**Background**
Schools and hobby clubs want a first mechanics project that a child of eight or over builds in one lesson and then races. The product is a self-assembly kit for a small wooden motorised racing car: a four-wheel-drive buggy with a rear wing. Pupils should be able to see how power gets from the motor to all four wheels. It only has to run straight ahead, switched on and off by hand.

**Goals**
- Run at a brisk walking pace, 0.8 to 1.5 m/s, on smooth indoor floors.
- Run on two AA cells (IEC LR6, up to 14.5 mm across and 50.5 mm long), 3 V, at a rating of 0.4 W.
- Go together with one small cross-head screwdriver and bare hands, without glue, and come apart again for repair.
- Survive a child's hand leaning on the middle of the wing: 50 N straight down.

**Constraints**
- 30,000 kits a year.
- Built, the car fits a storage compartment 160 mm long, 110 mm wide and 75 mm high.
- No more than 95 g without cells, because kits are posted in class sets.
- Factory cost of no more than 4 euros a kit, without cells and packaging.
- Toy safety to EN 71-1 and EN 62115. The cells' wiring must not be shorted by the car's own moving parts.
- Dry indoor use, with dust and drops from a table to be expected.
- Processes and suppliers are open.

# The design

**Pace, and what the drive must give**

Two AA cells and 0.4 W point to a 130-size brushed motor, the cheapest motor of this class. At 3 V, one gives about 0.59 mN·m at 2,900 rpm and 3.5 mN·m stalled. On 34 mm wheels, direct drive would run at π × 0.034 × 2,900/60 = 5.2 m/s. The brief's 0.8 to 1.5 m/s therefore needs a reduction between 3.4 and 6.4. I take 5:1 in one stage, with 10 and 50 teeth, which gives 1.03 m/s loaded and about 1.2 m/s if the motor runs near its free speed of some 3,500 rpm.

With 90% passed by the mesh, the rear axle gets 0.59 × 5 × 0.9 = 2.7 mN·m running and 15.8 mN·m stalled. I estimate the need at 2 mN·m: about 1.5 for steel rubbing in wood under the car's weight and the front drive's pull, the rest for rolling. Stall gives 15.8/17 = 0.93 N at the floor.

**Where the cells and the motor go**

The cells are the largest lump. Laid across the car, their holder with its switch would be about 80 mm long and would block any drive running along the side. Laid lengthwise, side by side under the floor, they fit a 58 mm holder between the axles. That sets the wheelbase at 62.5 mm, with 1.25 mm between each end wall and the axle. The holder sits 3 mm right of centre. On the centreline it would come within 0.2 mm of the axle gear's teeth.

The motor lies across the car above the rear axle. Lengthwise it would need a crown gear, whose mesh changes with every bit of axle end play; a spur pair just slides. The motor's lower flat rests on the chassis and takes the reaction torque. The axles run 7.4 mm below the chassis top and half the can is 7.7 mm, so the shafts are 15.1 mm apart in height. With the motor 2.1 mm behind the axle, the centre distance is 15.25 mm.

**Driving the front wheels**

A second motor adds 18 g to a car of about 82 g and breaks the 95 g limit. A gear train over 62.5 mm needs several idlers, each with its own shaft in wood. I use a bought rubber band, 1.4 mm square, on two equal pulleys outside the left side plate, where pupils can see it. Its 141 mm ring is stretched to 2 × 62.5 + π × 17.4 = 180 mm, so no tensioner is needed. I estimate that it carries about 10 mN·m before slipping; half the stall torque is 8. Its upper strand passes only 0.6 mm above the chassis's side step.

**Boards that are also bearings**

The frame is seven boards of 2.5 mm three-ply: chassis, two side plates, hood, wing and two small motor boards. Solid wood this thin would split along the grain at the axle holes. Laser cutting needs no tool, changes cheaply, and cuts the 1.3 mm slits that I want in the edges. A 2 mm flange-head screw cuts its own thread in such a slit, so there are no nuts, brackets or glue.

The side plates have lugs that pass down through the chassis, and the axles turn in 2.2 mm holes in them. Bushes would cost more and gain little at 580 rpm. With the axles in the plates, a push on the wing also goes straight to them, not through screws.

**Gear teeth for a wooden frame**

The plays of axle, motor boss and motor bush add up to 0.1 + 0.075 + 0.03 = 0.2 mm either way. At 15.45 mm, ordinary gear teeth would have a contact ratio of 0.86 and would knock. I lengthen the gear's teeth to 1.35 modules, which keeps it at 1.13, and deepen the pinion's roots to 1.55 modules. At 15.05 mm the tips still clear the roots by 0.05 mm.

**Pressed parts that hands can fit**

The axles are plain 2 × 80 mm hard-drawn steel wire, nickel-plated, without knurls or flats. Every moulding grips its shaft with three crush ribs, 1.9 mm across over a short land and 2.05 mm elsewhere. The land's length and the plastic set the push: about 40 N for the gear, 30 for the pinion, 50 for a wheel, 25 for a pulley and 5 for a sleeve. At 1 mm radius, each newton of push holds 1 mN·m. The gear thus holds 40 mN·m new and, if creep takes half, 20 against 15.8.

Each wheel stops on the end of its axle. Pulley and short sleeve on the left, and a long sleeve on the right, fill the way from hub to lug and leave 0.6 mm of end play. A sideways knock then passes through solid parts and shifts nothing.

30,000 kits a year have to pay for six injection moulds: acetal for pinion and gear, polypropylene for wheels and pulleys, low-density polyethylene for the sleeves. Solid 34 mm wheels would weigh 12 g each, 48 g a car. Hollow ones weigh about 3 g. A separate rubber tyre would grip better, but means another mould and another fitting step, so the cost aim decides for one piece.

**The hand on the wing**

The load falls 15.75 mm behind the rear axle, so a free car rocks back on its tail. Held level, its rear axle carries 50 × 78.25/62.5 = 63 N, 31 N a wheel.
- Wing: 50 × 44.5/4 = 556 N·mm on a solid strip 23 mm wide gives 23 MPa along the face grain, against about 38 allowed.
- Lug hole: 31/(2 × 2.5) = 6 MPa.
- Wheel hub, where it joins the face: 31 × 6.7 = 210 N·mm, about 16 MPa.
- Axle: 31 N × 17 mm on 0.785 mm³ gives about 670 MPa. Soft wire would bend, hence hard-drawn; a yield strength above this has yet to be specified.

**Wiring, assembly and service**

The bought holder includes the knife switch. Its solder tags sit in 3 mm deep collars that keep the axle and loose metal off them. Beyond the collars, the leads' insulation alone would part them from the rear axle and, once worn, could short the cells. A guard therefore wraps the axle from below and behind: 34 mm of extruded polypropylene channel, 0.8 mm thick. The axle runs 2.05 mm above the collars, which leaves 0.55 mm under the guard's lower flange and 0.7 mm over it.

Two leads rise through a 5.5 mm hole behind the motor and loop under the wing to its terminals. Each ends in an insulated push-on clip, 3.6 mm across. The second clip has to pass the first lead, which takes 3.6 + 1.3 = 4.9 mm; a 3.5 mm hole would stop even the first.

The shaft board goes over the motor shaft, then the pinion, then the end board. The holder is screwed under the chassis. The motor unit goes on top, the guard slides in below from the tail, and two screws hold both. The leads are fed up through their hole and clipped to the motor. Side plates, hood and wing follow. With the gear held in its slot, each axle, already carrying its right wheel and long sleeve, is pushed through from the right. Short sleeves, pulleys and left wheels go on, then the band and cells. For repair, the wing comes off and two screws from below free the motor. They sit behind the rear axle, so a driver reaches them, through two 5.6 mm holes in the guard.

**Check against the brief**

- Speed: met by calculation, 1.03 to about 1.2 m/s.
- Straight running: to be tested; the axles have 0.1 mm of play either way in their holes.
- Supply: met, two LR6 cells, 3 V, 0.12 A running, 0.36 W against the 0.4 W rating. The largest cells, 14.5 × 50.5 mm, fit beds 14.6 mm wide with 54.4 mm between the contact plates, which leaves 3.9 mm for the spring.
- Visible drive: met for the band. Whether pupils can see the gears mesh behind the left side plate is to be tested; if not, its window must reach lower.
- One lesson: not shown; children of eight have to be timed.
- Size: met, 139 × 97 × 65 mm over bumper, wing and wheels, against 160 × 110 × 75 mm.
- Mass: about 82 g without cells, an estimate to be weighed.
- Tools: met for the boards, one screwdriver and no glue. Bare leads would have to be soldered or twisted on at the motor, so each has a push-on clip. Fitting the clips by hand is to be tested, as is pulling the pressed parts off again. The last squeeze on a left wheel also moves pulley and sleeve, 50 + 25 + 5 = 80 N between the palms; to be tested with children.
- 50 N on the wing: to be tested, the axle first.
- Shorting by moving parts: met at the contacts, where the collars at one end and the switch's plastic shelf at the other stand between them and the axles. Not yet shown under the rear axle, where the guard stands between but leaves openings. The gaps along the axle are narrower than a 1.3 mm lead: 0.5 mm at the holder, 0.6 at the right lug and, with end play, 0.7 + 0.3 = 1 at the gear's hub. Its two driver holes are wider, but lie at least 2 mm to the side of the leads. Its left end, where one of these holes runs out, is also open for almost 5 mm behind the gear's hub, 8 mm to the side of the nearer lead. In front, 1.7 mm is open between the holder's side and the right lug. Whether a slack lead can get in at any of these places is to be tested; if it can, the leads must be tied down.
- Dust and drops: to be tested; the gears and axle holes are open.
- EN 71-1 and EN 62115: to be tested. There is no fuse; the switch is the only stop, and a stalled motor draws about 0.53 A. If it overheats, a fuse must be added.
- Volume: not shown for laser, moulds and one extruded channel; laser time per kit and mould output have to be worked out.
- Cost: not costed. The band, wooden bearings, one-piece wheels and standard motor serve it, but all parts and the moulds' share must be added up against the 4 euros before release.

Some weak spots stay open. The gear hangs 3.8 mm above the floor, so the car suits smooth floors only. Hard wheels will slip before the motor stalls. Only 1.55 mm of plywood remains between the gear slot and the left rear lug slot. The holder's screws have just 2.5 mm of wood to bite, and the motor's, which also pass through the guard, 2.9 mm. If drops break that strip, the gear slot must be narrower. If they pull the screws out, longer ones are needed: at the motor with longer slits, and at the holder with a plywood pad on top of the chassis, whose full thickness they already use. The grip of the crush ribs is calculated, and its loss by half with time is only assumed; both need measuring.

design.py (build123d, millimetres) builds the pieces and their assembly, and ends with product, the parts list, where each made piece names the folder of its shop programs. Its other words: bodies: what moves as one, the first standing still; joins: how the copies of a body hold; joints: a tree, each at 0 in the pose drawn; holds_by: the pair that keeps a setting, or hand, or load; flexible: thin and springy; stops: copies that meet at the end of a range; couples: gears, screws, belts and cables; rolls: how it runs on the floor; cables: drawn only; order: each copy with the way it comes from, and how far; show: about six seconds of the product at work; along: threaded on before the wire is fixed; bends: pressed aside as the other moves; in_place: wound, tied or threaded where it sits; yearly: how many are made in a year; spec: the ratings, loads, sizes and flows of such a product; drives: what moves each axis. Part 1 of 2:

FILE: design.py
"""Plywood four-wheel-drive buggy kit: x points to the tail, and the band runs on the left (-y)."""
from math import acos, atan2, cos, degrees, pi, radians, sin, sqrt, tan

from build123d import *


# ---- Layout
PLY = 2.5  # three-ply basswood modelling sheet
SLOT_PLAY = 0.3
WHEEL_D, WHEEL_W = 34, 14.5
WHEELBASE = 62.5
WHEEL_FACE_Y = 48.5
AXLE_X, AXLE_Z = WHEELBASE / 2, WHEEL_D / 2
AXLE_DROP = 7.4  # top of the chassis to the axles
DECK = AXLE_Z + AXLE_DROP
BELLY = DECK - PLY
SIDE_Y = 22.25  # middle of each side plate

# ---- Flange-head tapping screws, which bite into slits in the boards' edges
SCREW_D, SCREW_PITCH, LONG_SCREW, SHORT_SCREW = 2, 0.8, 6, 4
FLANGE_D, FLANGE_T, HEAD_D, HEAD_H = 5, 0.5, 3.8, 1.6
SCREW_HOLE, PILOT_HOLE = 2.2, 1.5
SLIT_W, TIP_ROOM = 1.3, 0.6
SIDE_SCREW_X = 22.8

# ---- Push fits on the plain 2 mm shafts: three ribs guide the shaft, and a short land on them crushes and grips it
PRESS_BORE, GUIDE_BORE, LEAD_IN, RAMP = 1.9, 2.05, 0.3, 0.2  # over the ribs
BORE_RIBS, FLUTE_D, FLUTE_R = 3, 1.6, 0.4  # the ribs flow into flutes between them, which spares the hub
GEAR_GRIP, PINION_GRIP, PULLEY_GRIP, WHEEL_GRIP, SLEEVE_GRIP = 2, 1.5, 2.5, 6, 2.5  # lands: a push of 40, 30, 25, 50 and 5 N
HUB_D = 4.8
DRAFT, ROOT_R = 0.6, 0.4  # of the mouldings

# ---- Axles, sleeves, pulleys and band: each wheel bottoms on its axle's end, and hubs and sleeves fill the way from there to the lug
AXLE_D, AXLE_L, AXLE_CHAMFER = 2, 80, 0.3
AXLE_HOLE, END_PLAY = 2.2, 0.6
HUB_OUT = 2  # a wheel's hub, beyond its inner edge
HUB_END_Y, THRUST_Y = WHEEL_FACE_Y - WHEEL_W - HUB_OUT, SIDE_Y + (PLY + END_PLAY) / 2
PULLEY_D, PULLEY_W = 20, 4
PULLEY_Y = PULLEY_W / 2 - HUB_END_Y
GROOVE_D, GROOVE_FLOOR, GROOVE_MOUTH = 16, 1.6, 2.2
PULLEY_RIM_D, PULLEY_WEB = 13, 1.4
SLEEVE_D, LONG_SLEEVE_L = 5, HUB_END_Y - THRUST_Y  # on the side that has no pulley
SLEEVE_L = LONG_SLEEVE_L - PULLEY_W
BAND = 1.4  # square; its 141 mm ring is stretched to 180 mm, which gives the tension

# ---- Spur stage, 5 to 1
MODULE, PRESSURE_ANGLE, THINNING = 0.5, 20, 0.04
PINION_TEETH, PINION_SHIFT, PINION_W = 10, 0.2, 5
GEAR_TEETH, GEAR_W, GEAR_Y = 50, 2, -17.5  # tooth count
GEAR_ADDENDUM, PINION_DEDENDUM = 1.35, 1.55  # modules: long teeth in deep gaps, for a wooden frame
GEAR_HUB_L = 2 * (THRUST_Y - PLY - END_PLAY + GEAR_Y)  # it meets the left lug before the teeth meet their slot
CENTRES = MODULE * (PINION_TEETH + GEAR_TEETH) / 2 + 0.25  # the teeth run without a break from 15.0 to 15.5; the plays add up to 0.2 each way
RATIO = GEAR_TEETH / PINION_TEETH

# ---- Motor, frame size 130
CAN_D, CAN_FLATS, CAN_L, CAN_WALL, CAP_L = 20.4, 15.4, 20.3, 0.5, 4.8
MOTOR_L = CAN_L + CAP_L
BOSS_D, FRONT_BOSS, REAR_BOSS = 6.15, 1.6, 2.1
SHAFT_D, SHAFT_OUT, BUSH_BORE = 2, 9.4, 2.06
ARMATURE_D, ARMATURE_Z, ARMATURE_L, MAGNET_BORE, MAGNET_L = 12.6, -9.5, 9, 13.4, 12
COMMUTATOR_D, BRUSH_T, BRUSH_W, BRUSH_Z = 3.6, 0.3, 2, -CAN_L - 2
CAP_SPIGOT, CAP_WALL, CAP_FLOOR, TERMINAL_X, TERMINAL_H = 2, 1.5, 1, 3, 2.5
NOTCH_L, SIDE_NOTCH_W, TONGUE_W = 1.5, 4, 9  # in the can's rim: one in each round side, and one for the cap's tongue
POLES, COIL_W, COIL_R0, COIL_R1, COIL_END = 3, 5, 1.8, 4.5, 2
MOTOR_RISE = AXLE_DROP + CAN_FLATS / 2
MOTOR_X, MOTOR_Z = AXLE_X + sqrt(CENTRES**2 - MOTOR_RISE**2), AXLE_Z + MOTOR_RISE
MOTOR_FACE_Y = -10.3
MESH_ANGLE = degrees(atan2(MOTOR_RISE, MOTOR_X - AXLE_X))

# ---- Motor boards
SHAFT_BOARD_W, SHAFT_BOARD_H, END_BOARD_W, END_BOARD_H, BOARD_R = 17, 14, 20, 15, 3
BOSS_HOLE = 6.3  # close on the bosses, which sets the pinion's height
BOARD_TAB, TAB_OFFSET = 8, 2  # set back, so that a driver passes behind the rear axle
MOTOR_PLAY = 0.2
MOTOR_BOARD_YS = (MOTOR_FACE_Y - PLY / 2, MOTOR_FACE_Y + MOTOR_L + MOTOR_PLAY + PLY / 2)

# ---- Battery box for two AA cells (IEC LR6, 14.5 across at most); its knife switch joins the cells in series
CELL_D, CELL_L, CELL_GRAMS = 14.3, 50.3, 23
BOX_L, BOX_H, BOX_SIDE_H, BOX_WALL, BOX_Y = 58, 15, 8, 1.2, 3
BED_W, BOX_RIB = 14.6, 1
CELL_PITCH, CELL_Z = BED_W + BOX_RIB, BOX_WALL + BED_W - CELL_D / 2
BOX_W = CELL_PITCH + BED_W + 2 * BOX_WALL
CATCH_L, CATCH_MOUTH, CATCH_RAMP, CATCH_SLIT = 30, 13.2, 1.5, 1  # a cell spreads its two lips by 1.1
BOX_SCREW_X, BOX_SEAT = 20, SHORT_SCREW - PLY  # the screws end flush with the top of the chassis
BUTTON_D, BUTTON_T, EYELET_D, RIVET_OFFSET, STRIP_T, STRIP_W = 6, 0.6, 2, 2.7, 0.3, 5
RIVET_Z = CELL_Z + RIVET_OFFSET  # toward the open side, away from the axles
SPRING_L, SPRING_WIRE, SPRING_COILS = BOX_L - 2 * (BOX_WALL + BUTTON_T) - CELL_L, 0.5, 4
TAG_D, TAG_LUG, COLLAR_D, COLLAR_BORE, COLLAR_L = 4.4, 2, 6.8, 5.2, 3
BLADE_T, BLADE_W, BLADE_L, PIVOT_D, PIVOT_OUT = 0.8, 4, 21.5, 2, 6.5
PIVOT_X = -BOX_L / 2 - PIVOT_OUT
JAW_H, JAW_PINCH, JAW_MOUTH, JAW_FLARE = 4.6, 0.3, 2.4, 2
SHELF_L, SHELF_Z, STOP_W = 10, RIVET_Z - JAW_H / 2, 3
SHELF_W = CELL_PITCH + (STRIP_W + BLADE_W) / 2 + STOP_W
GRIP_T, GRIP_COVER, GRIP_KEY_D = 3, 0.6, 1
GRIP_EDGE = [(2.8, 1.6), (-8, 1.6), (-12.5, -1), (-12.5, -7), (-11, -8.5), (-4, -8.5), (2.8, -1.6)]  # (x, z) from the blade's middle
SWITCH_SWING = 90
LEAD_D = 1.3

# ---- Guard that keeps the leads off the rear axle, and the clips that join them to the motor
GUARD_AT, GUARD_L, GUARD_W, GUARD_H, GUARD_T = (BOX_L / 2 + 0.5, 3.4), 9.8, 34, 7.4, 0.8  # from the gear's hub to the right lug
CLIP_D, CLIP_L, CLIP_PINCH = 3.6, 6, 0.05

# ---- Chassis: (x, y) of the right half, from the nose to the tail
SILL_Y, CHASSIS_Y = 26, 36
CHASSIS_EDGE = [(-66, 5), (-60, 20.5), (-61.5, 23), (-61.5, 28), (-56.5, CHASSIS_Y), (-49.5, CHASSIS_Y), (-49.5, SILL_Y),
                (-14.5, SILL_Y), (-6, CHASSIS_Y), (13.5, CHASSIS_Y), (13.5, SILL_Y),
                (51, SILL_Y), (51, CHASSIS_Y), (55, CHASSIS_Y), (59.5, SILL_Y), (66, 23), (66, 16.5), (60.5, 13.5), (55.5, 6)]
BUMPER_WINDOW = [(-62.5, 3.5), (-58.5, 3), (-56, 7), (-56, 17.5), (-57.5, 17.5)]
FRONT_LOOP = [(-58.5, 25.5), (-54, 25.5), (-52, 28), (-52, 33), (-55.5, 33), (-58.5, 28.5)]
REAR_LOOP = [(57, 15), (63.5, 18), (63.5, 21.5), (57, 24)]
GEAR_SLOT_L, GEAR_SLOT_W = 27, 3.6
LEAD_HOLE_AT, LEAD_HOLE_D = (50, 0), 5.5  # it passes a clip beside the other lead
SPARE_HOLE_AT, SPARE_HOLE_D = (1, 17), 2

# ---- Hood: (along the slope, y) of the right half, from its screws
HOOD_AT, HOOD_SLOPE = (-34.5, 12.5), 26  # top face at the screws: x, and height over the chassis
HOOD_STOP, HOOD_NOSE_Y = -4.5, SIDE_Y - PLY / 2 - SLOT_PLAY
HOOD_EDGE = [(-21, 17.5), (-17.5, HOOD_NOSE_Y), (HOOD_STOP, HOOD_NOSE_Y), (HOOD_STOP, 23.5), (-3, 25), (6.5, 25),
             (15, 35.5), (30, 35.5), (23.5, 0)]
HOOD_SLASH = [(-18.5, 10.8), (3.5, 13), (10, 22.3), (9.7, 22.5), (2.5, 16), (-18.5, 11.2)]
HOOD_EAR_SLOT = [(12.5, 25), (25, 25), (26.5, 31.5), (18, 31.5)]
HOOD_DART = [(1.5, 0), (14.5, 3.5), (18, 0)]

# ---- Wing: (along the slope, y) of the right half, from its screws
WING_AT, WING_SLOPE, WING_TAB = (47, 36.8), 9, 7
WING_EDGE = [(-44.5, 0), (-40.5, 24), (-21.5, 26.5), (-21.5, 36.5), (-9.5, 44), (23, 44), (26, 41), (26, 37), (18, 28.5), (26, 0)]
WING_TIP_SLOT = [(-17, 33.5), (14.5, 33.5), (21, 39.5), (-7, 39.5)]
WING_FRONT_WINDOW = [(-40, 5), (-27, 9), (-19, 23.5), (-38.5, 20)]
WING_REAR_WINDOW = [(7.5, 12), (16, 19), (13.5, 28), (7.5, 28)]
WING_DART = [(-37, 0), (-22, 5), (-15.5, 15)]
WING_TAIL_WINDOW = [(7.5, 4), (17.5, 12.5), (21, 0)]

# ---- Side plate: (x, height over the chassis)
SIDE_NOSE_X, SIDE_CREST, COCKPIT_DIP, PYLON_TOP = -58.5, 27, (11, 20), (-13, 9)
SIDE_TAIL = [(65, 20.5), (65, 15.5), (55, 9), (56, 0)]
FOOT_RELIEF = [(-10, 0), (-8, 4), (8, 4), (10, 0)]
COCKPIT_WINDOW = [(-23, 7.5), (5, 7.5), (1.5, 16), (-3.5, 17)]
PYLON_WINDOW = [(32.5, 7.5), (46, 7.5), (33, 25.5), (23.5, 20.5)]
TAIL_WINDOW = [(49.5, 11.5), (57.5, 16.5), (58, 20), (39, 26)]
LUG_W, LUG_DEPTH, LUG_R = 11, 12, 4  # clear of the flanges of the screws beside them
REAR_LUG_W = 20  # it backs the gear while the axle is pushed through
LUGS = ((-AXLE_X, LUG_W), (AXLE_X + (REAR_LUG_W - LUG_W) / 2, REAR_LUG_W))  # middle and width

# ---- Wheel: one hollow moulding, with z = 0 at its inner edge
FACE_D, FACE_T, FACE_RISE = 23, 1.6, 0.8
SIDEWALL_Z, SIDEWALL_RING = WHEEL_W - FACE_RISE, 1
SPOKES, SPOKE_W, WINDOW_R0, WINDOW_R1, WINDOW_CORNER = 6, 2.2, 4.7, 9.8, 0.9
SPOKE_RIB_T, SPOKE_RIB_H, HUB_CORE_D = 0.9, 3, 1.2
STUD_HOLE_D, STUD_HOLE_R = 1.2, 3.4
HEX_R0, HEX_R1, HEX_DEPTH = 1.35, 2.1, 0.3
CARCASS_R, TREAD_WALL, CROWN_Z = 16.2, 1.4, 6.2
BLOCKS, BLOCK_W, BLOCK_END_W, BLOCK_CORNER, SHOULDER_Z = 20, 3, 2.3, 1.2, 9
INNER_BLOCK_H, INNER_TAPER = 0.3, 0.3
RIBS, RIB_BAND_W, RIB_GAP, RIB_DEPTH = 100, 3, 0.5, 0.3
SEAM_Z = CROWN_Z - RIB_BAND_W / 2
FRONT_WHEEL_TURN, REAR_WHEEL_TURN = 10, 23


def both_halves(half):
    """The outline that is symmetric about y = 0, from the points of its right half."""
    return half + [(x, -y) for x, y in reversed(half) if y]


def on_slope(at, slope, along, up=0):
    """A point of the side plate, from its place along and above the top face of the hood or wing."""
    a = radians(slope)
    return at[0] + along * cos(a) - up * sin(a), at[1] + along * sin(a) + up * cos(a)


def polar(r, angle):
    return r * cos(angle), r * sin(angle)


def lean(height):
    """How far a drafted wall moves over this height."""
    return height * tan(radians(DRAFT))


def shape(points):
    """A face from its corners, whichever way round they run."""
    area = sum(a[0] * b[1] - b[0] * a[1] for a, b in zip(points, points[1:] + points[:1]))
    with BuildSketch() as sketch:
        Polygon(*(points if area > 0 else points[::-1]), align=None)
    return sketch.sketch


def pair(points):
    """A window of the right half, and its mirror image."""
    return [shape(points), shape([(x, -y) for x, y in points])]


def section(points, rounded=()):
    """A half section (radius, z), to be revolved about z, with a root radius at some of its corners."""
    with BuildSketch() as sketch:
        add(shape(points))
        if rounded:
            fillet([sketch.vertices().sort_by_distance((*corner, 0))[0] for corner in rounded], ROOT_R)
    return Plane.XZ * sketch.sketch


def ribbed_bore(z0, z1, grip, blind=False):
    """The room for a 2 mm shaft. Its land lies half-way between two lead-ins; a blind one runs on to a seat for the axle's end at z1."""
    land_r, guide_r, seat_r = PRESS_BORE / 2, GUIDE_BORE / 2, AXLE_D / 2 - AXLE_CHAMFER
    land, rib_end = (z1 - grip, z1 - land_r + seat_r) if blind else ((z0 + z1 - grip) / 2, z1)
    way_in = [(0, z0), (guide_r + LEAD_IN, z0), (guide_r, z0 + LEAD_IN), (guide_r, land - RAMP), (land_r, land)]
    beyond = [(land_r, rib_end), (seat_r, z1), (0, z1)] if blind else [(r, z0 + z1 - z) for r, z in way_in[::-1]]
    with BuildPart() as bore:
        revolve(section(way_in + beyond), Axis.Z)
        with BuildSketch(Plane.XY.offset(z0)):
            with PolarLocations(FLUTE_R, BORE_RIBS):
                Circle(FLUTE_D / 2)
        extrude(amount=rib_end - z0)
    return bore.part


def make_chassis():
    with BuildPart() as chassis:
        with BuildSketch():
            add(shape(both_halves(CHASSIS_EDGE)))
            for window in (BUMPER_WINDOW, FRONT_LOOP, REAR_LOOP):
                add(pair(window), mode=Mode.SUBTRACT)
            # side plates: lug slots and screw holes
            for x, width in LUGS:
                with Locations((x, -SIDE_Y), (x, SIDE_Y)):
                    Rectangle(width + SLOT_PLAY, PLY + SLOT_PLAY, mode=Mode.SUBTRACT)
            with GridLocations(2 * SIDE_SCREW_X, 2 * SIDE_Y, 2, 2):
                Circle(SCREW_HOLE / 2, mode=Mode.SUBTRACT)
            # slots for the motor boards and the gear
            with Locations(*[(MOTOR_X + TAB_OFFSET, y) for y in MOTOR_BOARD_YS]):
                Rectangle(BOARD_TAB + SLOT_PLAY, PLY + SLOT_PLAY, mode=Mode.SUBTRACT)
            with Locations((AXLE_X, GEAR_Y)):
                Rectangle(GEAR_SLOT_L, GEAR_SLOT_W, mode=Mode.SUBTRACT)
            # pilots for the battery box
            with Locations((-BOX_SCREW_X, BOX_Y), (BOX_SCREW_X, BOX_Y)):
                Circle(PILOT_HOLE / 2, mode=Mode.SUBTRACT)
            # the leads' hole behind the motor, and an open hole in the cockpit floor
            with Locations(LEAD_HOLE_AT):
                Circle(LEAD_HOLE_D / 2, mode=Mode.SUBTRACT)
            with Locations(SPARE_HOLE_AT):
                Circle(SPARE_HOLE_D / 2, mode=Mode.SUBTRACT)
        extrude(amount=PLY)
    return chassis.part


def make_side_plate():
    def hood(along, up=0):
        return on_slope(HOOD_AT, HOOD_SLOPE, along, up)

    def wing(along, up=0):
        return on_slope(WING_AT, WING_SLOPE, along, up)

    nose = hood((SIDE_NOSE_X - HOOD_AT[0]) / cos(radians(HOOD_SLOPE)))
    tab = [wing(-WING_TAB / 2, -PLY), wing(-WING_TAB / 2, -SLOT_PLAY), wing(WING_TAB / 2, -SLOT_PLAY), wing(WING_TAB / 2, -PLY)]
    edge = [(SIDE_NOSE_X, 0), nose, hood(HOOD_STOP), hood(HOOD_STOP, -PLY), hood(SIDE_CREST, -PLY), COCKPIT_DIP,
            wing(PYLON_TOP[0], -PLY), *tab, wing(PYLON_TOP[1], -PLY), *SIDE_TAIL, *FOOT_RELIEF[::-1]]
    slit_l = 2 * (LONG_SCREW + TIP_ROOM)
    with BuildPart() as plate:
        with BuildSketch() as outline:
            add(shape(edge))
            # axle lugs, which pass down through the chassis
            for x, width in LUGS:
                with Locations((x, -LUG_DEPTH / 2)):
                    Rectangle(width, LUG_DEPTH)
            fillet(outline.vertices().group_by(Axis.Y)[0], LUG_R)
            with Locations((-AXLE_X, -AXLE_DROP), (AXLE_X, -AXLE_DROP)):
                Circle(AXLE_HOLE / 2, mode=Mode.SUBTRACT)
            for window in (COCKPIT_WINDOW, PYLON_WINDOW, TAIL_WINDOW):
                add(shape(window), mode=Mode.SUBTRACT)
            # screw slits: two from below, one for the hood, one for the wing
            with Locations((-SIDE_SCREW_X, -PLY), (SIDE_SCREW_X, -PLY), Location(HOOD_AT, HOOD_SLOPE), Location(WING_AT, WING_SLOPE)):
                Rectangle(SLIT_W, slit_l, mode=Mode.SUBTRACT)
        extrude(amount=PLY)
    return plate.part


def make_hood():
    with BuildPart() as hood:
        with BuildSketch():
            add(shape(both_halves(HOOD_EDGE)))
            add(pair(HOOD_SLASH) + pair(HOOD_EAR_SLOT), mode=Mode.SUBTRACT)
            add(shape(both_halves(HOOD_DART)), mode=Mode.SUBTRACT)
            with GridLocations(0, 2 * SIDE_Y, 1, 2):
                Circle(SCREW_HOLE / 2, mode=Mode.SUBTRACT)
        extrude(amount=PLY)
    return hood.part


def make_wing():
    with BuildPart() as wing:
        with BuildSketch():
            add(shape(both_halves(WING_EDGE)))
            for window in (WING_TIP_SLOT, WING_FRONT_WINDOW, WING_REAR_WINDOW):
                add(pair(window), mode=Mode.SUBTRACT)
            for window in (WING_DART, WING_TAIL_WINDOW):
                add(shape(both_halves(window)), mode=Mode.SUBTRACT)
            # slots for the pylons' tabs
            with GridLocations(0, 2 * SIDE_Y, 1, 2):
                Rectangle(WING_TAB + SLOT_PLAY, PLY + SLOT_PLAY, mode=Mode.SUBTRACT)
        extrude(amount=PLY)
    return wing.part


def motor_board(width, height):
    """An upright board that takes one of the motor's bosses; its origin is on top of the chassis."""
    with BuildPart() as board:
        with BuildSketch() as outline:
            Rectangle(width, height, align=(Align.CENTER, Align.MIN))
            fillet(outline.vertices().group_by(Axis.Y)[-1], BOARD_R)
            with Locations((0, CAN_FLATS / 2)):
                Circle(BOSS_HOLE / 2, mode=Mode.SUBTRACT)
            # tab with its screw slit
            with Locations((TAB_OFFSET, 0)):
                Rectangle(BOARD_TAB, PLY - SLOT_PLAY, align=(Align.CENTER, Align.MAX))
            with Locations((TAB_OFFSET, -PLY)):
                Rectangle(SLIT_W, 2 * (SHORT_SCREW + TIP_ROOM), mode=Mode.SUBTRACT)
        extrude(amount=PLY)
    return board.part


def make_shaft_board():
    return motor_board(SHAFT_BOARD_W, SHAFT_BOARD_H)


def make_end_board():
    return motor_board(END_BOARD_W, END_BOARD_H)


def make_wheel():
    top_r, face_r, hub_r, inner_r = WHEEL_D / 2, FACE_D / 2, HUB_D / 2, CARCASS_R - TREAD_WALL
    ring_r, root_r, back_z, band_z = face_r + SIDEWALL_RING, CARCASS_R - 1, WHEEL_W - FACE_T, SEAM_Z + RIB_BAND_W
    axle_end, core_z = AXLE_L / 2 - (WHEEL_FACE_Y - WHEEL_W), back_z - HEX_DEPTH
    ring_foot, shoulder, hollow = (ring_r + 0.2, SIDEWALL_Z - 0.6), (CARCASS_R - 0.2, SHOULDER_Z), (inner_r - 0.35, SHOULDER_Z - 0.5)
    rim_root, hub_root = (WINDOW_R1 + 0.6, back_z), (hub_r + lean(back_z + HUB_OUT), back_z)
    with BuildSketch(Plane.XZ) as shell:
        with BuildLine():
            # face, sidewall and tread
            Polyline((0, WHEEL_W), (face_r - 0.2, WHEEL_W), (face_r, WHEEL_W - 0.2), (face_r, SIDEWALL_Z), (ring_r, SIDEWALL_Z), ring_foot)
            RadiusArc(ring_foot, shoulder, 8)
            Polyline(shoulder, (CARCASS_R, band_z), (top_r, band_z), (top_r, SEAM_Z), (CARCASS_R, SEAM_Z), (CARCASS_R - INNER_TAPER, 0), (inner_r - 0.2, 0), hollow)
            RadiusArc(hollow, rim_root, -7)
            # hub, cored out beyond the seat that the axle stops on
            Polyline(rim_root, hub_root, (hub_r, -HUB_OUT), (HUB_CORE_D / 2, -HUB_OUT), (HUB_CORE_D / 2, axle_end),
                     (HUB_CORE_D / 2 - lean(core_z - axle_end), core_z), (0, core_z), (0, WHEEL_W))
        make_face()
        fillet(shell.sketch_local.vertices().sort_by_distance((*hub_root, 0))[0], ROOT_R)
    with BuildSketch() as window:
        Circle(WINDOW_R1)
        Circle(WINDOW_R0, mode=Mode.SUBTRACT)
        apex = SPOKE_W / 2 / sin(pi / SPOKES)
        add(Pos(apex, 0) * shape([(0, 0), polar(FACE_D, -pi / SPOKES), polar(FACE_D, pi / SPOKES)]), mode=Mode.INTERSECT)
        fillet(window.vertices(), WINDOW_CORNER)
    # a block of the outer shoulder wraps round on to the sidewall
    with BuildPart() as outer_block:
        with BuildSketch(Plane.XZ) as profile:
            Polygon((root_r, band_z), (top_r - RIB_DEPTH - 0.05, band_z), (top_r - 0.5, SIDEWALL_Z - 1.3), (ring_r - 0.3, SIDEWALL_Z - 0.1), (ring_r - 0.3, SIDEWALL_Z - 1.4),
                    (root_r, SHOULDER_Z), align=None)
            fillet(profile.vertices().sort_by(Axis.X)[-2], BLOCK_CORNER)
        revolve(axis=Axis.Z)
        extrude(Plane.YZ * shape([(-BLOCK_W / 2, band_z), (BLOCK_W / 2, band_z), (BLOCK_END_W / 2, SIDEWALL_Z), (-BLOCK_END_W / 2, SIDEWALL_Z)]),
                amount=WHEEL_D, mode=Mode.INTERSECT)
    # the blocks of the inner half are shallow, and end at the step of the mould's seam
    with BuildPart() as inner_block:
        block_r, end_w = CARCASS_R + INNER_BLOCK_H, BLOCK_W - INNER_TAPER
        revolve(section([(root_r, 0), (block_r - INNER_TAPER, 0), (block_r, SEAM_Z), (root_r, SEAM_Z)]), Axis.Z)
        extrude(Plane.YZ * shape([(-end_w / 2, 0), (end_w / 2, 0), (BLOCK_W / 2, SEAM_Z), (-BLOCK_W / 2, SEAM_Z)]), amount=WHEEL_D, mode=Mode.INTERSECT)
    # a rib behind each spoke ties the hub to the tread
    with BuildPart() as spoke_rib:
        rib_z, foot_z = back_z - SPOKE_RIB_H, back_z + 0.3
        foot, crest = SPOKE_RIB_T / 2, SPOKE_RIB_T / 2 - 2 * lean(SPOKE_RIB_H)
        revolve(section([(hub_r - 0.3, rib_z), (hollow[0], rib_z), (face_r, foot_z), (hub_r - 0.3, foot_z)]), Axis.Z)
        extrude(Plane.YZ * shape([(-crest, rib_z), (crest, rib_z), (foot, foot_z), (-foot, foot_z)]), amount=WHEEL_D, mode=Mode.INTERSECT)
    with BuildPart() as wheel:
        revolve(shell.sketch, Axis.Z)
        add(ribbed_bore(-HUB_OUT, axle_end, WHEEL_GRIP, blind=True), mode=Mode.SUBTRACT)
        with PolarLocations(0, SPOKES, start_angle=180 / SPOKES):
            add(spoke_rib.part)
        with BuildSketch(Plane.XY.offset(WHEEL_W)):
            with PolarLocations(0, SPOKES):
                add(window.sketch)
            with PolarLocations(STUD_HOLE_R, SPOKES):
                Circle(STUD_HOLE_D / 2)
        extrude(amount=-FACE_T - 2 * ROOT_R, mode=Mode.SUBTRACT)
        with BuildSketch(Plane.XY.offset(WHEEL_W)):
            RegularPolygon(HEX_R1, 6)
            RegularPolygon(HEX_R0, 6, mode=Mode.SUBTRACT)
        extrude(amount=-HEX_DEPTH, mode=Mode.SUBTRACT)
        with PolarLocations(0, BLOCKS):
            add(outer_block.part)
        with PolarLocations(0, BLOCKS, start_angle=180 / BLOCKS):
            add(inner_block.part)
        # fine ribs across the centre band
        with BuildSketch(Plane.XY.offset(SEAM_Z)):
            with PolarLocations(top_r, RIBS, start_angle=180 / RIBS):
                Rectangle(2 * RIB_DEPTH, RIB_GAP)
        extrude(amount=RIB_BAND_W, mode=Mode.SUBTRACT)
    return wheel.part


def toothed(teeth, shift=0.0, addendum=1.0, dedendum=1.25):
    """The outline of an involute spur gear with round roots, one tooth on +x."""
    alpha, pitch_r = radians(PRESSURE_ANGLE), MODULE * teeth / 2
    base_r, tip_r, root_r = pitch_r * cos(alpha), pitch_r + MODULE * (addendum + shift), pitch_r - MODULE * (dedendum - shift)
    thickness = MODULE * (pi / 2 + 2 * shift * tan(alpha)) - THINNING
    start_r = max(base_r, root_r + MODULE / 3)

    def flank(r, middle, side):
        a = acos(min(base_r / r, 1))
        return polar(r, middle + side * (thickness / (2 * pitch_r) + tan(alpha) - alpha - tan(a) + a))

    radii = (start_r, (start_r + tip_r) / 2, tip_r)
    with BuildSketch() as gear:
        with BuildLine():
            for k in range(teeth):
                middle, following = 2 * pi * k / teeth, 2 * pi * (k + 1) / teeth
                ThreePointArc(*[flank(r, middle, -1) for r in radii])
                ThreePointArc(flank(tip_r, middle, -1), polar(tip_r, middle), flank(tip_r, middle, 1))
                ThreePointArc(*[flank(r, middle, 1) for r in radii[::-1]])
                ThreePointArc(flank(start_r, middle, 1), polar(root_r, (middle + following) / 2), flank(start_r, following, -1))
        make_face()
    return gear.sketch


def make_pinion():
    """It is pushed on until it is flush with the end of the motor's shaft."""
    with BuildPart() as pinion:
        extrude(toothed(PINION_TEETH, PINION_SHIFT, dedendum=PINION_DEDENDUM), amount=PINION_W)
        add(ribbed_bore(0, PINION_W, PINION_GRIP), mode=Mode.SUBTRACT)
    return pinion.part


def make_gear():
    end, hub_r = GEAR_HUB_L / 2, HUB_D / 2
    root = (hub_r + lean(end), GEAR_W / 2)
    hub = [(0, end), (hub_r, end), root, (HUB_D, GEAR_W / 2)]
    with BuildPart() as gear:
        extrude(toothed(GEAR_TEETH, addendum=GEAR_ADDENDUM), amount=GEAR_W / 2, both=True)
        revolve(section(hub + [(r, -z) for r, z in hub[::-1]], rounded=(root, (root[0], -root[1]))), Axis.Z)
        add(ribbed_bore(-end, end, GEAR_GRIP), mode=Mode.SUBTRACT)
    return gear.part


def make_pulley():
    w, web, hub_r, rim_r = PULLEY_W / 2, PULLEY_WEB / 2, HUB_D / 2, PULLEY_RIM_D / 2
    roots = [(rim_r, web), (hub_r + 0.1, web)]
    half = [(GROOVE_D / 2, GROOVE_FLOOR / 2), (PULLEY_D / 2, GROOVE_MOUTH / 2), (PULLEY_D / 2, w), (rim_r + 0.1, w), *roots, (hub_r, w), (0, w)]
    with BuildPart() as pulley:
        revolve(section(half + [(r, -z) for r, z in half[::-1]], rounded=roots + [(r, -z) for r, z in roots]), Axis.Z)
        add(ribbed_bore(-w, w, PULLEY_GRIP), mode=Mode.SUBTRACT)
    return pulley.part


def axle_sleeve(length):
    """Its wide end, at z = 0, runs against the lug."""
    with BuildPart() as sleeve:
        revolve(section([(0, 0), (SLEEVE_D / 2, 0), (SLEEVE_D / 2 - lean(length), length), (0, length)]), Axis.Z)
        add(ribbed_bore(0, length, SLEEVE_GRIP), mode=Mode.SUBTRACT)
    return sleeve.part


def make_sleeve():
    return axle_sleeve(SLEEVE_L)


def make_long_sleeve():
    return axle_sleeve(LONG_SLEEVE_L)


def make_axle():
    """A plain length of hard-drawn wire."""
    with BuildPart() as axle:
        Cylinder(AXLE_D / 2, AXLE_L)
        chamfer(axle.edges().filter_by(GeomType.CIRCLE), AXLE_CHAMFER)
    return axle.part


def make_band():
    with BuildPart() as band:
        with BuildSketch():
            SlotCenterToCenter(WHEELBASE, GROOVE_D + 2 * BAND)
            SlotCenterToCenter(WHEELBASE, GROOVE_D, mode=Mode.SUBTRACT)
        extrude(amount=BAND / 2, both=True)
    return band.part


def screw(length):
    with BuildPart() as body:
        with BuildSketch(Plane.XZ):
            with BuildLine():
                Polyline((0, HEAD_H), (0, -length), (0.3, -length), (SCREW_D / 2, 0.8 - length), (SCREW_D / 2, 0),
                         (FLANGE_D / 2, 0), (FLANGE_D / 2, FLANGE_T), (HEAD_D / 2, FLANGE_T))
                RadiusArc((HEAD_D / 2, FLANGE_T), (0.8, HEAD_H), -1.3)
                Line((0.8, HEAD_H), (0, HEAD_H))
            make_face()
        revolve(axis=Axis.Z)
        # cross recess, Phillips size 0
        for plane in (Plane.XZ, Plane.YZ):
            extrude(plane * shape([(-1.2, HEAD_H), (-0.4, 0.3), (0.4, 0.3), (1.2, HEAD_H)]), amount=0.25, both=True, mode=Mode.SUBTRACT)
    return body.part


def make_long_screw():
    return screw(LONG_SCREW)


def make_short_screw():
    return screw(SHORT_SCREW)


def can_outline(inset=0.0):
    with BuildSketch() as outline:
        Circle(CAN_D / 2 - inset)
        Rectangle(CAN_D, CAN_FLATS - 2 * inset, mode=Mode.INTERSECT)
    return outline.sketch


def make_motor_can():
    """Frame size 130: the front face is at z = 0, and the shaft points along +z."""
    with BuildPart() as can:
        extrude(can_outline(), amount=-CAN_L)
        fillet(can.edges().group_by(Axis.Z)[-1], 0.6)
        extrude(Pos(0, 0, -CAN_WALL) * can_outline(CAN_WALL), amount=-CAN_L, mode=Mode.SUBTRACT)
        Cylinder(BOSS_D / 2, FRONT_BOSS, align=(Align.CENTER, Align.CENTER, Align.MIN))
        Cylinder(BUSH_BORE / 2, 4 * FRONT_BOSS, mode=Mode.SUBTRACT)
        # notches in the rim
        with BuildSketch(Plane.XY.offset(-CAN_L)):
            Rectangle(CAN_D + 1, SIDE_NOTCH_W)
            Rectangle(TONGUE_W, CAN_FLATS, align=(Align.CENTER, Align.MIN))
        extrude(amount=NOTCH_L, mode=Mode.SUBTRACT)
    return can.part


def make_motor_magnet():
    with BuildPart() as magnet:
        with BuildSketch(Plane.XY.offset(ARMATURE_Z)):
            add(can_outline(CAN_WALL))
            Circle(MAGNET_BORE / 2, mode=Mode.SUBTRACT)
            add(shape([(0, 0), polar(CAN_D, -pi / 4), polar(CAN_D, pi / 4)]), mode=Mode.INTERSECT)
        extrude(amount=MAGNET_L / 2, both=True)
    return magnet.part


def make_motor_brush():
    """A leaf that lies on the commutator, and rises through the end cap as a terminal"""
    r, top = COMMUTATOR_D / 2, CAN_FLATS / 2 + TERMINAL_H
    inner = [(r, -2), (r, 2), (TERMINAL_X - BRUSH_T / 2, 5), (TERMINAL_X - BRUSH_T / 2, top)]
    leaf = inner + [(x + BRUSH_T, y) for x, y in inner[::-1]]
    with BuildPart() as brush:
        extrude(shape(leaf), amount=BRUSH_W / 2, both=True)
    return brush.part


def make_motor_cap():
    with BuildPart() as cap:
        # a groove runs along each round side, and a tongue on the upper flat keys into the can
        with BuildSketch(Plane.XY.offset(-CAN_L)):
            add(can_outline())
            Rectangle(CAN_D + 1, SIDE_NOTCH_W, mode=Mode.SUBTRACT)
            add(can_outline(CAN_WALL))
        extrude(amount=-CAP_L)
        with Locations((0, CAN_FLATS / 2, -CAN_L)):
            Box(TONGUE_W, CAP_WALL, NOTCH_L, align=(Align.CENTER, Align.MAX, Align.MIN))
        # spigot in the can, and the room for the brushes
        extrude(Pos(0, 0, -CAN_L) * can_outline(CAN_WALL), amount=CAP_SPIGOT)
        extrude(Pos(0, 0, CAP_FLOOR - MOTOR_L) * can_outline(CAP_WALL), amount=MOTOR_L, mode=Mode.SUBTRACT)
        with Locations((0, 0, -MOTOR_L)):
            Cylinder(BOSS_D / 2, REAR_BOSS, align=(Align.CENTER, Align.CENTER, Align.MAX))
            Cylinder(BUSH_BORE / 2, 3, mode=Mode.SUBTRACT)
        with Locations((-TERMINAL_X, CAN_FLATS / 2, BRUSH_Z), (TERMINAL_X, CAN_FLATS / 2, BRUSH_Z)):
            Box(BRUSH_T, 4, BRUSH_W, mode=Mode.SUBTRACT)
    return cap.part


def make_motor_rotor():
    """Shaft, three laminated poles with their coils, and commutator"""
    with BuildPart() as rotor:
        with BuildSketch(Plane.XY.offset(SHAFT_OUT)):
            Circle(SHAFT_D / 2)
        extrude(amount=-(SHAFT_OUT + MOTOR_L + 1.3))
        chamfer(rotor.edges().filter_by(GeomType.CIRCLE), 0.2)
        with BuildSketch(Plane.XY.offset(ARMATURE_Z)):
            Circle(ARMATURE_D / 2)
            Circle(ARMATURE_D / 2 - 1, mode=Mode.SUBTRACT)
            with PolarLocations(ARMATURE_D / 2, POLES, start_angle=180 / POLES):
                Rectangle(3, 2, mode=Mode.SUBTRACT)
            with PolarLocations(ARMATURE_D / 4 - 0.3, POLES):
                Rectangle(ARMATURE_D / 2 - 0.6, 1.6)
        extrude(amount=ARMATURE_L / 2, both=True)
        with BuildSketch(Plane.YZ.offset(COIL_R0)) as turn:
            with Locations((0, ARMATURE_Z)):
                RectangleRounded(COIL_W, ARMATURE_L + 2 * COIL_END, COIL_END)
        coil = extrude(turn.sketch, amount=COIL_R1 - COIL_R0, mode=Mode.PRIVATE)
        with PolarLocations(0, POLES):
            add(coil)
        with Locations((0, 0, BRUSH_Z + 1.2)):
            Cylinder(COMMUTATOR_D / 2, 5)
        # thrust collar behind the front bush
        with Locations((0, 0, -CAN_WALL - 1.2)):
            Cylinder(1.6, 2)
    return rotor.part


def make_battery_box():
    """The back of the tray is at z = 0, the switch end at -x"""
    inside, beds = BOX_L - 2 * BOX_WALL, (-CELL_PITCH / 2, CELL_PITCH / 2)
    lip_z = CELL_Z + sqrt(CELL_D**2 - CATCH_MOUTH**2) / 2
    catch_h, on_floor = lip_z + CATCH_RAMP, (Align.CENTER, Align.CENTER, Align.MIN)
    with BuildPart() as box:
        Box(BOX_L, BOX_W, BOX_H, align=on_floor)
        fillet(box.edges().filter_by(Axis.Z), 1)
        # two beds with a rib between them
        with BuildSketch(Plane.YZ):
            with Locations(*[(y, BOX_WALL) for y in beds]):
                Rectangle(BED_W, BOX_H, align=(Align.CENTER, Align.MIN))
            with Locations((0, catch_h)):
                Rectangle(BOX_W, BOX_H, align=(Align.CENTER, Align.MIN))
        extrude(amount=inside / 2, both=True, mode=Mode.SUBTRACT)
        # the middle of each side wall is a spring catch, slit free; the rest is low, so that a finger gets at the cell
        for way in (-1, 1):
            x0, x1, x2 = way * CATCH_L / 2, way * (CATCH_L / 2 + CATCH_SLIT), way * inside / 2
            relief = shape([(x0, BOX_WALL), (x1, BOX_WALL), (x1, BOX_SIDE_H), (x2, BOX_SIDE_H), (x2, BOX_H), (x0, BOX_H)])
            for y in (-BOX_W / 2, BOX_W / 2):
                extrude(Plane.XZ.offset(y) * relief, amount=2 * BOX_WALL, both=True, mode=Mode.SUBTRACT)
        # lips on the catches and on the rib close over each cell from both sides
        with BuildSketch(Plane.YZ):
            with Locations(*[(y, 0) for y in beds]):
                for way in (-1, 1):
                    add(shape([(way * BED_W / 2, lip_z - CATCH_RAMP), (way * CATCH_MOUTH / 2, lip_z), (way * BED_W / 2, catch_h)]))
        extrude(amount=CATCH_L / 2, both=True)
        # two ribs on the end wall keep each contact from turning on its rivet
        with BuildSketch():
            with GridLocations(inside - BUTTON_T, CELL_PITCH, 2, 2):
                with GridLocations(0, BUTTON_D + BOX_RIB, 1, 2):
                    Rectangle(BUTTON_T, BOX_RIB)
        extrude(amount=RIVET_Z)
        # a collar round each solder tag keeps coins, pins and the axle off it
        with BuildSketch(Plane.YZ.offset(BOX_L / 2)):
            with Locations(*[(y, RIVET_Z) for y in beds]):
                Circle(COLLAR_D / 2)
                Circle(COLLAR_BORE / 2, mode=Mode.SUBTRACT)
        extrude(amount=COLLAR_L)
        # a shelf carries the switch and screens it from the axle; on it stand the blade's stops, shut and open
        with Locations((-BOX_L / 2, -(CELL_PITCH + STRIP_W) / 2, SHELF_Z)):
            Box(SHELF_L, SHELF_W, BOX_WALL, align=(Align.MAX, Align.MIN, Align.MAX))
        with BuildSketch(Plane.XY.offset(SHELF_Z)):
            with Locations((-BOX_L / 2, 0)):
                Rectangle(PIVOT_OUT - BLADE_W / 2, STOP_W, align=(Align.MAX, Align.CENTER))
            with Locations((-BOX_L / 2 - SHELF_L, CELL_PITCH / 2 + BLADE_W / 2)):
                Rectangle(SHELF_L - PIVOT_OUT - BLADE_W / 2, STOP_W, align=(Align.MIN, Align.MIN))
        extrude(amount=JAW_H)
        # holes for the contacts' rivets and for the two screws
        with BuildSketch(Plane.YZ):
            with Locations(*[(y, RIVET_Z) for y in beds]):
                Circle(EYELET_D / 2)
        extrude(amount=BOX_L / 2, both=True, mode=Mode.SUBTRACT)
        with GridLocations(2 * BOX_SCREW_X, 0, 2, 1):
            Cylinder(FLANGE_D / 2 + 0.3, BOX_H, align=on_floor, mode=Mode.SUBTRACT)
            Cylinder(FLANGE_D / 2 + 0.3, BOX_SEAT, align=on_floor)
            Cylinder(SCREW_HOLE / 2, BOX_H, mode=Mode.SUBTRACT)
    return box.part


def make_plus_contact():
    """A plate riveted through an end wall; z = 0 is the wall's inner face, and the cell bears on the origin"""
    out = -BOX_WALL - STRIP_T
    with BuildPart() as contact:
        with BuildSketch():
            with Locations((RIVET_OFFSET / 2, 0)):
                SlotCenterToCenter(RIVET_OFFSET, BUTTON_D)
        extrude(amount=BUTTON_T)
        rivet = revolve(section([(0, 0), (EYELET_D / 2, 0), (EYELET_D / 2, out), (1.6, out), (1.3, out - 0.4), (0, out - 0.4)]), Axis.Z, mode=Mode.PRIVATE)
        with Locations((RIVET_OFFSET, 0)):
            add(rivet)
    return contact.part


def make_minus_contact():
    """The same plate with a coil spring, 7 long when free, which the cell presses down to SPRING_L"""
    with BuildPart() as contact:
        add(make_plus_contact())
        with BuildLine():
            coil = Helix(SPRING_L / SPRING_COILS, SPRING_L, BUTTON_D / 2 - SPRING_WIRE, center=(0, 0, BUTTON_T - SPRING_WIRE / 2))
        with BuildSketch(Plane(coil @ 0, z_dir=coil % 0)):
            Circle(SPRING_WIRE / 2)
        sweep(is_frenet=True)
    return contact.part


def make_solder_tag():
    """A ring under the rivet's head, with a lug for the lead; x = 0 is the box's end wall"""
    with BuildPart() as tag:
        with BuildSketch(Plane.YZ):
            Circle(TAG_D / 2)
            Circle(EYELET_D / 2, mode=Mode.SUBTRACT)
        extrude(amount=STRIP_T)
        with Locations((0, 0, TAG_D / 2 - STRIP_T)):
            Box(TAG_LUG, LEAD_D, STRIP_T, align=(Align.MIN, Align.CENTER, Align.CENTER))
    return tag.part


def wall_strip():
    """The back of the post or the jaw, which lies on the box's end wall (x = 0) under a rivet."""
    with BuildPart() as strip:
        with BuildSketch(Plane.YZ):
            Rectangle(STRIP_W, JAW_H)
            Circle(EYELET_D / 2, mode=Mode.SUBTRACT)
        extrude(amount=-STRIP_T)
    return strip.part


def make_switch_post():
    """Its foot lies on the shelf, and carries the shouldered rivet that the blade turns on"""
    foot_z, blade_z = -JAW_H / 2, BLADE_T / 2
    with BuildPart() as post:
        add(wall_strip())
        with Locations((0, 0, foot_z)):
            Box(PIVOT_OUT + BLADE_W / 2, STRIP_W, STRIP_T, align=(Align.MAX, Align.CENTER, Align.MIN))
        head_r, pin_r = PIVOT_D / 2 + 0.7, PIVOT_D / 2
        rivet = revolve(section([(0, foot_z), (head_r, foot_z), (head_r, -blade_z), (pin_r, -blade_z), (pin_r, blade_z),
                                 (head_r, blade_z), (head_r, blade_z + 0.5), (0, blade_z + 0.5)]), Axis.Z, mode=Mode.PRIVATE)
        with Locations((-PIVOT_OUT, 0)):
            add(rivet)
    return post.part


def make_switch_jaw():
    """Two spring leaves close in on the blade's middle and flare beyond it; they are drawn free, JAW_PINCH closer than the blade is thick"""
    inner = [(-STRIP_T, JAW_H / 2 - STRIP_T), (-PIVOT_OUT, (BLADE_T - JAW_PINCH) / 2), (-PIVOT_OUT - JAW_FLARE, JAW_MOUTH / 2)]
    leaf = inner + [(x, z + STRIP_T) for x, z in inner[::-1]]
    with BuildPart() as jaw:
        add(wall_strip())
        with BuildSketch(Plane.XZ):
            add(pair(leaf))
        extrude(amount=STRIP_W / 2, both=True)
    return jaw.part


def make_switch_blade():
    """It turns about its origin, and lies along -y when closed"""
    with BuildPart() as blade:
        with BuildSketch():
            Circle(BLADE_W / 2)
            Rectangle(BLADE_W, BLADE_L, align=(Align.CENTER, Align.MAX))
            Circle(PIVOT_D / 2, mode=Mode.SUBTRACT)
            # the grip keys into this hole
            with Locations((0, (GRIP_T - GRIP_COVER) / 2 - BLADE_L)):
                Circle(GRIP_KEY_D / 2, mode=Mode.SUBTRACT)
        extrude(amount=BLADE_T / 2, both=True)
    return blade.part


def make_switch_grip():
    """A paddle moulded over the blade's tip. It stands forward under the nose, where a finger flicks it from either side"""
    with BuildPart() as grip:
        with BuildSketch(Plane.XZ.offset(BLADE_L + GRIP_COVER - GRIP_T)) as outline:
            add(shape(GRIP_EDGE))
            fillet(outline.vertices(), 0.8)
        extrude(amount=GRIP_T)
        add(make_switch_blade(), mode=Mode.SUBTRACT)
    return grip.part


def make_lead_guard():
    """A channel round the rear axle, open to the box, with its top at z = 0. The motor's screws hold it, and reach it through the lower flange"""
    l, h, t = GUARD_L, GUARD_H, GUARD_T
    screws = [(MOTOR_X + TAB_OFFSET - GUARD_AT[0], y - GUARD_AT[1]) for y in MOTOR_BOARD_YS]
    with BuildPart() as guard:
        extrude(Plane.XZ * shape([(0, 0), (l, 0), (l, -h), (0, -h), (0, t - h), (l - t, t - h), (l - t, -t), (0, -t)]), amount=GUARD_W / 2, both=True)
        with Locations(*[(x, y, 0) for x, y in screws]):
            Cylinder(SCREW_HOLE / 2, 3 * t, mode=Mode.SUBTRACT)
        with Locations(*[(x, y, -h) for x, y in screws]):
            Cylinder(FLANGE_D / 2 + 0.3, 3 * t, mode=Mode.SUBTRACT)
    return guard.part


def make_terminal_clip():
    """A brass clip in a nylon sleeve, drawn as one; it stands on the motor's end cap, and the lead enters its top"""
    with BuildPart() as clip:
        Cylinder(CLIP_D / 2, CLIP_L, align=(Align.CENTER, Align.CENTER, Align.MIN))
        Box(BRUSH_T - CLIP_PINCH, BRUSH_W + 0.1, 2 * (TERMINAL_H + 0.3), mode=Mode.SUBTRACT)
    return clip.part


def make_cell():
    """AA, IEC LR6, with its minus end at z = 0."""
    r = CELL_D / 2
    with BuildPart() as cell:
        revolve(section([(0, 0), (r - 0.4, 0), (r, 0.5), (r, 48.6), (r - 0.4, 49.1), (2.55, 49.1), (2.55, CELL_L), (0, CELL_L)]), Axis.Z)
    return cell.part


def across(x, y, z, turn=0, side=-1):
    """A place on a cross axis: the piece's +z points to the left (side -1) or to the right (1)."""
    return Location((x, y, z), (-90 * side, 0, 0)) * Rot(0, 0, turn)


def sloping(at, slope):
    """The top face of the hood or wing, at its screws."""
    return Location((at[0], 0, DECK + at[1]), (0, -slope, 0))


def from_below(x, y, z=BELLY):
    return Location((x, y, z), (180, 0, 0))


HOOD_TOP, WING_TOP = sloping(HOOD_AT, HOOD_SLOPE), sloping(WING_AT, WING_SLOPE)
MOTOR, BOX = across(MOTOR_X, MOTOR_FACE_Y, MOTOR_Z), from_below(0, BOX_Y)
WHEELS = [across(x, side * (WHEEL_FACE_Y - WHEEL_W), AXLE_Z, turn, side)
          for x, turn in ((-AXLE_X, FRONT_WHEEL_TURN), (AXLE_X, REAR_WHEEL_TURN)) for side in (-1, 1)]
BLADE = BOX * Pos(PIVOT_X, CELL_PITCH / 2, RIVET_Z)


def in_bed(end, side, inset=0.0):
    """On a cell's axis, this far in from the inner face of the box's end wall; +z points into the box, and +x to its open side."""
    return BOX * Plane((end * (BOX_L / 2 - BOX_WALL - inset), side * CELL_PITCH / 2, CELL_Z), x_dir=(0, 0, 1), z_dir=(-end, 0, 0)).location

if __name__ == "__main__":
    side_plate, wheel, axle, pulley = make_side_plate(), make_wheel(), make_axle(), make_pulley()
    sleeve, long_sleeve, long_screw, short_screw = make_sleeve(), make_long_sleeve(), make_long_screw(), make_short_screw()
    magnet, brush, cell = make_motor_magnet(), make_motor_brush(), make_cell()
    plus, minus, tag, clip = make_plus_contact(), make_minus_contact(), make_solder_tag(), make_terminal_clip()
    assembly = Compound(children=[
        Location((0, 0, BELLY)) * make_chassis(),  # Chassis-1
        *[across(0, y + PLY / 2, DECK) * side_plate for y in (-SIDE_Y, SIDE_Y)],  # Side plate
        HOOD_TOP * Pos(0, 0, -PLY) * make_hood(),  # Hood-1
        WING_TOP * Pos(0, 0, -PLY) * make_wing(),  # Wing-1
        across(MOTOR_X, MOTOR_BOARD_YS[0] + PLY / 2, DECK) * make_shaft_board(),  # Shaft board-1
        across(MOTOR_X, MOTOR_BOARD_YS[1] + PLY / 2, DECK) * make_end_board(),  # End board-1
        *[from_below(x, y) * long_screw for y in (-SIDE_Y, SIDE_Y) for x in (-SIDE_SCREW_X, SIDE_SCREW_X)],  # Long screw
        *[top * Pos(0, y) * long_screw for top in (HOOD_TOP, WING_TOP) for y in (-SIDE_Y, SIDE_Y)],  # Long screw
        *[from_below(MOTOR_X + TAB_OFFSET, y, BELLY - GUARD_T) * short_screw for y in MOTOR_BOARD_YS],  # Short screw
        *[BOX * Pos(x, 0, BOX_SEAT) * short_screw for x in (-BOX_SCREW_X, BOX_SCREW_X)],  # Short screw
        MOTOR * make_motor_can(),  # Motor can-1
        MOTOR * make_motor_cap(),  # Motor end cap-1
        *[MOTOR * Rot(0, 0, turn) * magnet for turn in (0, 180)],  # Motor magnet
        *[MOTOR * Pos(0, 0, BRUSH_Z) * Rot(0, turn, 0) * brush for turn in (0, 180)],  # Motor brush
        MOTOR * make_motor_rotor(),  # Motor rotor-1
        MOTOR * Pos(0, 0, SHAFT_OUT - PINION_W) * Rot(0, 0, MESH_ANGLE + 180) * make_pinion(),  # Pinion-1
        across(AXLE_X, GEAR_Y, AXLE_Z, MESH_ANGLE + 180 / GEAR_TEETH) * make_gear(),  # Axle gear-1
        *[across(x, 0, AXLE_Z) * axle for x in (-AXLE_X, AXLE_X)],  # Axle
        *[across(x, -THRUST_Y, AXLE_Z) * sleeve for x in (-AXLE_X, AXLE_X)],  # Sleeve
        *[across(x, THRUST_Y, AXLE_Z, side=1) * long_sleeve for x in (-AXLE_X, AXLE_X)],  # Long sleeve
        *[across(x, PULLEY_Y, AXLE_Z) * pulley for x in (-AXLE_X, AXLE_X)],  # Pulley
        across(0, PULLEY_Y, AXLE_Z) * make_band(),  # Band-1
        *[place * wheel for place in WHEELS],  # Wheel
        BOX * make_battery_box(),  # Battery box-1
        *[in_bed(end, end) * plus for end in (-1, 1)],  # Plus contact
        *[in_bed(end, -end) * minus for end in (-1, 1)],  # Minus contact
        *[BOX * Pos(BOX_L / 2, side * CELL_PITCH / 2, RIVET_Z) * tag for side in (-1, 1)],  # Solder tag
        BOX * Pos(-BOX_L / 2, CELL_PITCH / 2, RIVET_Z) * make_switch_post(),  # Switch post-1
        BOX * Pos(-BOX_L / 2, -CELL_PITCH / 2, RIVET_Z) * make_switch_jaw(),  # Switch jaw-1
        BLADE * make_switch_blade(),  # Switch blade-1
        BLADE * make_switch_grip(),  # Switch grip-1
        Location((*GUARD_AT, BELLY)) * make_lead_guard(),  # Lead guard-1
        *[Location((MOTOR_X + side * TERMINAL_X, MOTOR_FACE_Y - BRUSH_Z, MOTOR_Z + CAN_FLATS / 2)) * clip for side in (1, -1)],  # Terminal clip
        *[in_bed(end, -end, BUTTON_T + SPRING_L) * cell for end in (-1, 1)],  # Cell
    ])


LEFT, RIGHT, UP, DOWN = [0, -1, 0], [0, 1, 0], [0, 0, 1], [0, 0, -1]


def copies(piece, *numbers):
    return [f"{piece}-{n}" for n in numbers]


def board(folder):
    return {"folder": folder, "material": "plywood", "finish": "plywood"}


def motor_part(material, finish, grams):
    return {"bought": "brushed DC motor 130, 3 V 0.4 W", "material": material, "finish": finish, "grams": grams}


def box_part(material, finish, grams):
    return {"bought": "battery holder 2 x AA with knife switch, 3 V 1 A", "material": material, "finish": finish, "grams": grams}


def tapping_screw(length):
    return {"bought": f"flange-head tapping screw {SCREW_D} x {length}, cross recess", "material": "cold-heading steel C10C", "finish": "zinc steel",
            "threads": [{"male": True, "d": SCREW_D, "pitch": -SCREW_PITCH, "from": [0, 0, 0], "to": [0, 0, -length]}]}


def normal(top):
    return list(top.z_axis.direction)


def lead(finish, side, loop):
    """From a solder tag of the box, under the guard, up through the chassis and round a spare loop to its clip on the motor."""
    tag_y, hole_x, hole_y = BOX_Y + side * CELL_PITCH / 2, LEAD_HOLE_AT[0], LEAD_HOLE_AT[1] + side * (LEAD_D / 2 + 0.1)
    clip_top = [MOTOR_X - side * TERMINAL_X, MOTOR_FACE_Y - BRUSH_Z, MOTOR_Z + CAN_FLATS / 2 + CLIP_L]
    tag_z = BELLY - RIVET_Z - (TAG_D - LEAD_D - 3 * STRIP_T) / 2
    way = [([BOX_L / 2 + TAG_LUG / 2, tag_y, tag_z], [1, 0, 0]), ([BOX_L / 2 + COLLAR_L + 1, tag_y, tag_z], [1, 0, 0]),
           ([hole_x, hole_y, BELLY - 1], UP), ([hole_x, hole_y, DECK], UP), *loop, (clip_top, DOWN)]
    return {"d": LEAD_D, "finish": finish, "through": [["frame", at, heading] for at, heading in way]}


# The spare lead lies in loops under the wing: points along each, with the way that it heads there
RED_LOOP = [([57, -4, 33], [1, -0.6, 0.6]), ([72, -11, 49], [0.4, 0, 1]), ([67, 4, 60.5], [-1, 0.6, -0.1]), ([45, 11, 54], [-1, 0.15, 0])]
BLACK_LOOP = [([57, -2.5, 31.5], [1, -0.6, 0.6]), ([67, -7, 44], UP), ([57, 2, 51], [-1, 0.6, -0.1]), ([41, 7, 54], [-1, 0.45, 0])]
MOTOR_PARTS = ["Motor can-1", "Motor end cap-1", *copies("Motor magnet", 1, 2), *copies("Motor brush", 1, 2), "Motor rotor-1"]
BOX_PARTS = ["Battery box-1", *copies("Plus contact", 1, 2), *copies("Minus contact", 1, 2), *copies("Solder tag", 1, 2),
             "Switch post-1", "Switch jaw-1", "Switch blade-1", "Switch grip-1"]
FRONT_ON_AXLE = ["Sleeve-1", "Long sleeve-1", "Pulley-1", *copies("Wheel", 1, 2)]
REAR_ON_AXLE = ["Sleeve-2", "Long sleeve-2", "Pulley-2", *copies("Wheel", 3, 4), "Axle gear-1"]

MOTOR_RATED, MOTOR_STALL, MOTOR_RPM, EFFICIENCY = 0.00059, 0.0035, 2900, 0.9
HAND_PRESS = 50  # N, a child's hand leaning on the wing; an estimate

product = {
    "name": "Plywood four-wheel-drive buggy kit",
    "yearly": 30000,
    "pieces": {
        "Chassis": board("chassis"),
        "Side plate": board("side_plate"),
        "Hood": board("hood"),
        "Wing": board("wing"),
        "Shaft board": board("shaft_board"),
        "End board": board("end_board"),
        "Wheel": {"folder": "wheel", "material": "PP", "finish": "black plastic"},
        "Pinion": {"folder": "pinion", "material": "acetal (POM)", "finish": "white plastic"},
        "Axle gear": {"folder": "axle_gear", "material": "acetal (POM)", "finish": "#e0561e plastic"},
        "Pulley": {"folder": "pulley", "material": "PP", "finish": "#eee8e0 plastic"},
        "Sleeve": {"folder": "sleeve", "material": "LDPE", "finish": "#f07820 plastic"},
        "Long sleeve": {"folder": "long_sleeve", "material": "LDPE", "finish": "#f07820 plastic"},
        "Axle": {"folder": "axle", "material": "steel C45", "finish": "nickel"},
        "Band": {"bought": "rubber band, 45 mm ring, 1.4 x 1.4", "material": "rubber NR", "finish": "#dc9a1e plastic"},  # amber rubber
        "Long screw": tapping_screw(LONG_SCREW),
        "Short screw": tapping_screw(SHORT_SCREW),
        "Motor can": motor_part("steel DC01", "zinc steel", 5.5),
        "Motor end cap": motor_part("PA6", "#d02a20 plastic", 0.8),
        "Motor magnet": motor_part("ferrite", "dark grey paint", 2.2),
        "Motor brush": motor_part("phosphor bronze", "copper", 0.06),
        "Motor rotor": motor_part("electrical steel M400-50A", "steel", 7),
        "Battery box": box_part("PP", "black plastic", 7.5),
        "Plus contact": box_part("brass C260", "nickel", 0.2),
        "Minus contact": box_part("spring steel", "nickel", 0.3),
        "Solder tag": box_part("brass C260", "brass", 0.04),
        "Switch post": box_part("brass C260", "brass", 0.25),
        "Switch jaw": {**box_part("phosphor bronze", "brass", 0.3), "flexible": True},
        "Switch blade": box_part("brass C260", "brass", 0.6),
        "Switch grip": box_part("PP", "black plastic", 0.25),
        "Lead guard": {"folder": "lead_guard", "material": "PP", "finish": "white plastic"},
        "Terminal clip": {"bought": "insulated push-on clip for a 2 x 0.3 tab, crimped to the holder's lead", "material": "PA6",
                          "finish": "white plastic", "grams": 0.15},
        "Cell": {"bought": "CELL AA", "finish": "dark grey paint", "grams": CELL_GRAMS},
    },
    "bodies": {
        "frame": ["Chassis-1"],
        "rear axle": ["Axle-2", *REAR_ON_AXLE],
        "front axle": ["Axle-1", *FRONT_ON_AXLE],
        "rotor": ["Motor rotor-1", "Pinion-1"],
        "blade": ["Switch blade-1", "Switch grip-1"],
    },
    "joins": [
        ["Pinion-1", "Motor rotor-1", "press"],
        *[[f"Terminal clip-{n}", f"Motor brush-{n}", "press"] for n in (1, 2)],
        *[[copy, "Axle-1", "press"] for copy in FRONT_ON_AXLE],
        *[[copy, "Axle-2", "press"] for copy in REAR_ON_AXLE],
        *[[cell_copy, "Battery box-1", "snap"] for cell_copy in copies("Cell", 1, 2)],
    ],
    "joints": [
        {"name": "rear axle", "type": "hinge", "on": "frame", "moves": "rear axle", "at": [AXLE_X, 0, AXLE_Z], "axis": LEFT},
        {"name": "front axle", "type": "hinge", "on": "frame", "moves": "front axle", "at": [-AXLE_X, 0, AXLE_Z], "axis": LEFT},
        {"name": "motor", "type": "hinge", "on": "frame", "moves": "rotor", "at": [MOTOR_X, MOTOR_FACE_Y, MOTOR_Z], "axis": LEFT},
        {"name": "switch", "type": "hinge", "on": "frame", "moves": "blade", "at": list(BLADE.position), "axis": UP,
         "range": [0, SWITCH_SWING], "holds_by": ["Switch blade-1", "Switch post-1"]},
    ],
    "stops": [{"joint": "switch", "at": angle, "between": ["Switch blade-1", "Battery box-1"]} for angle in (0, SWITCH_SWING)],
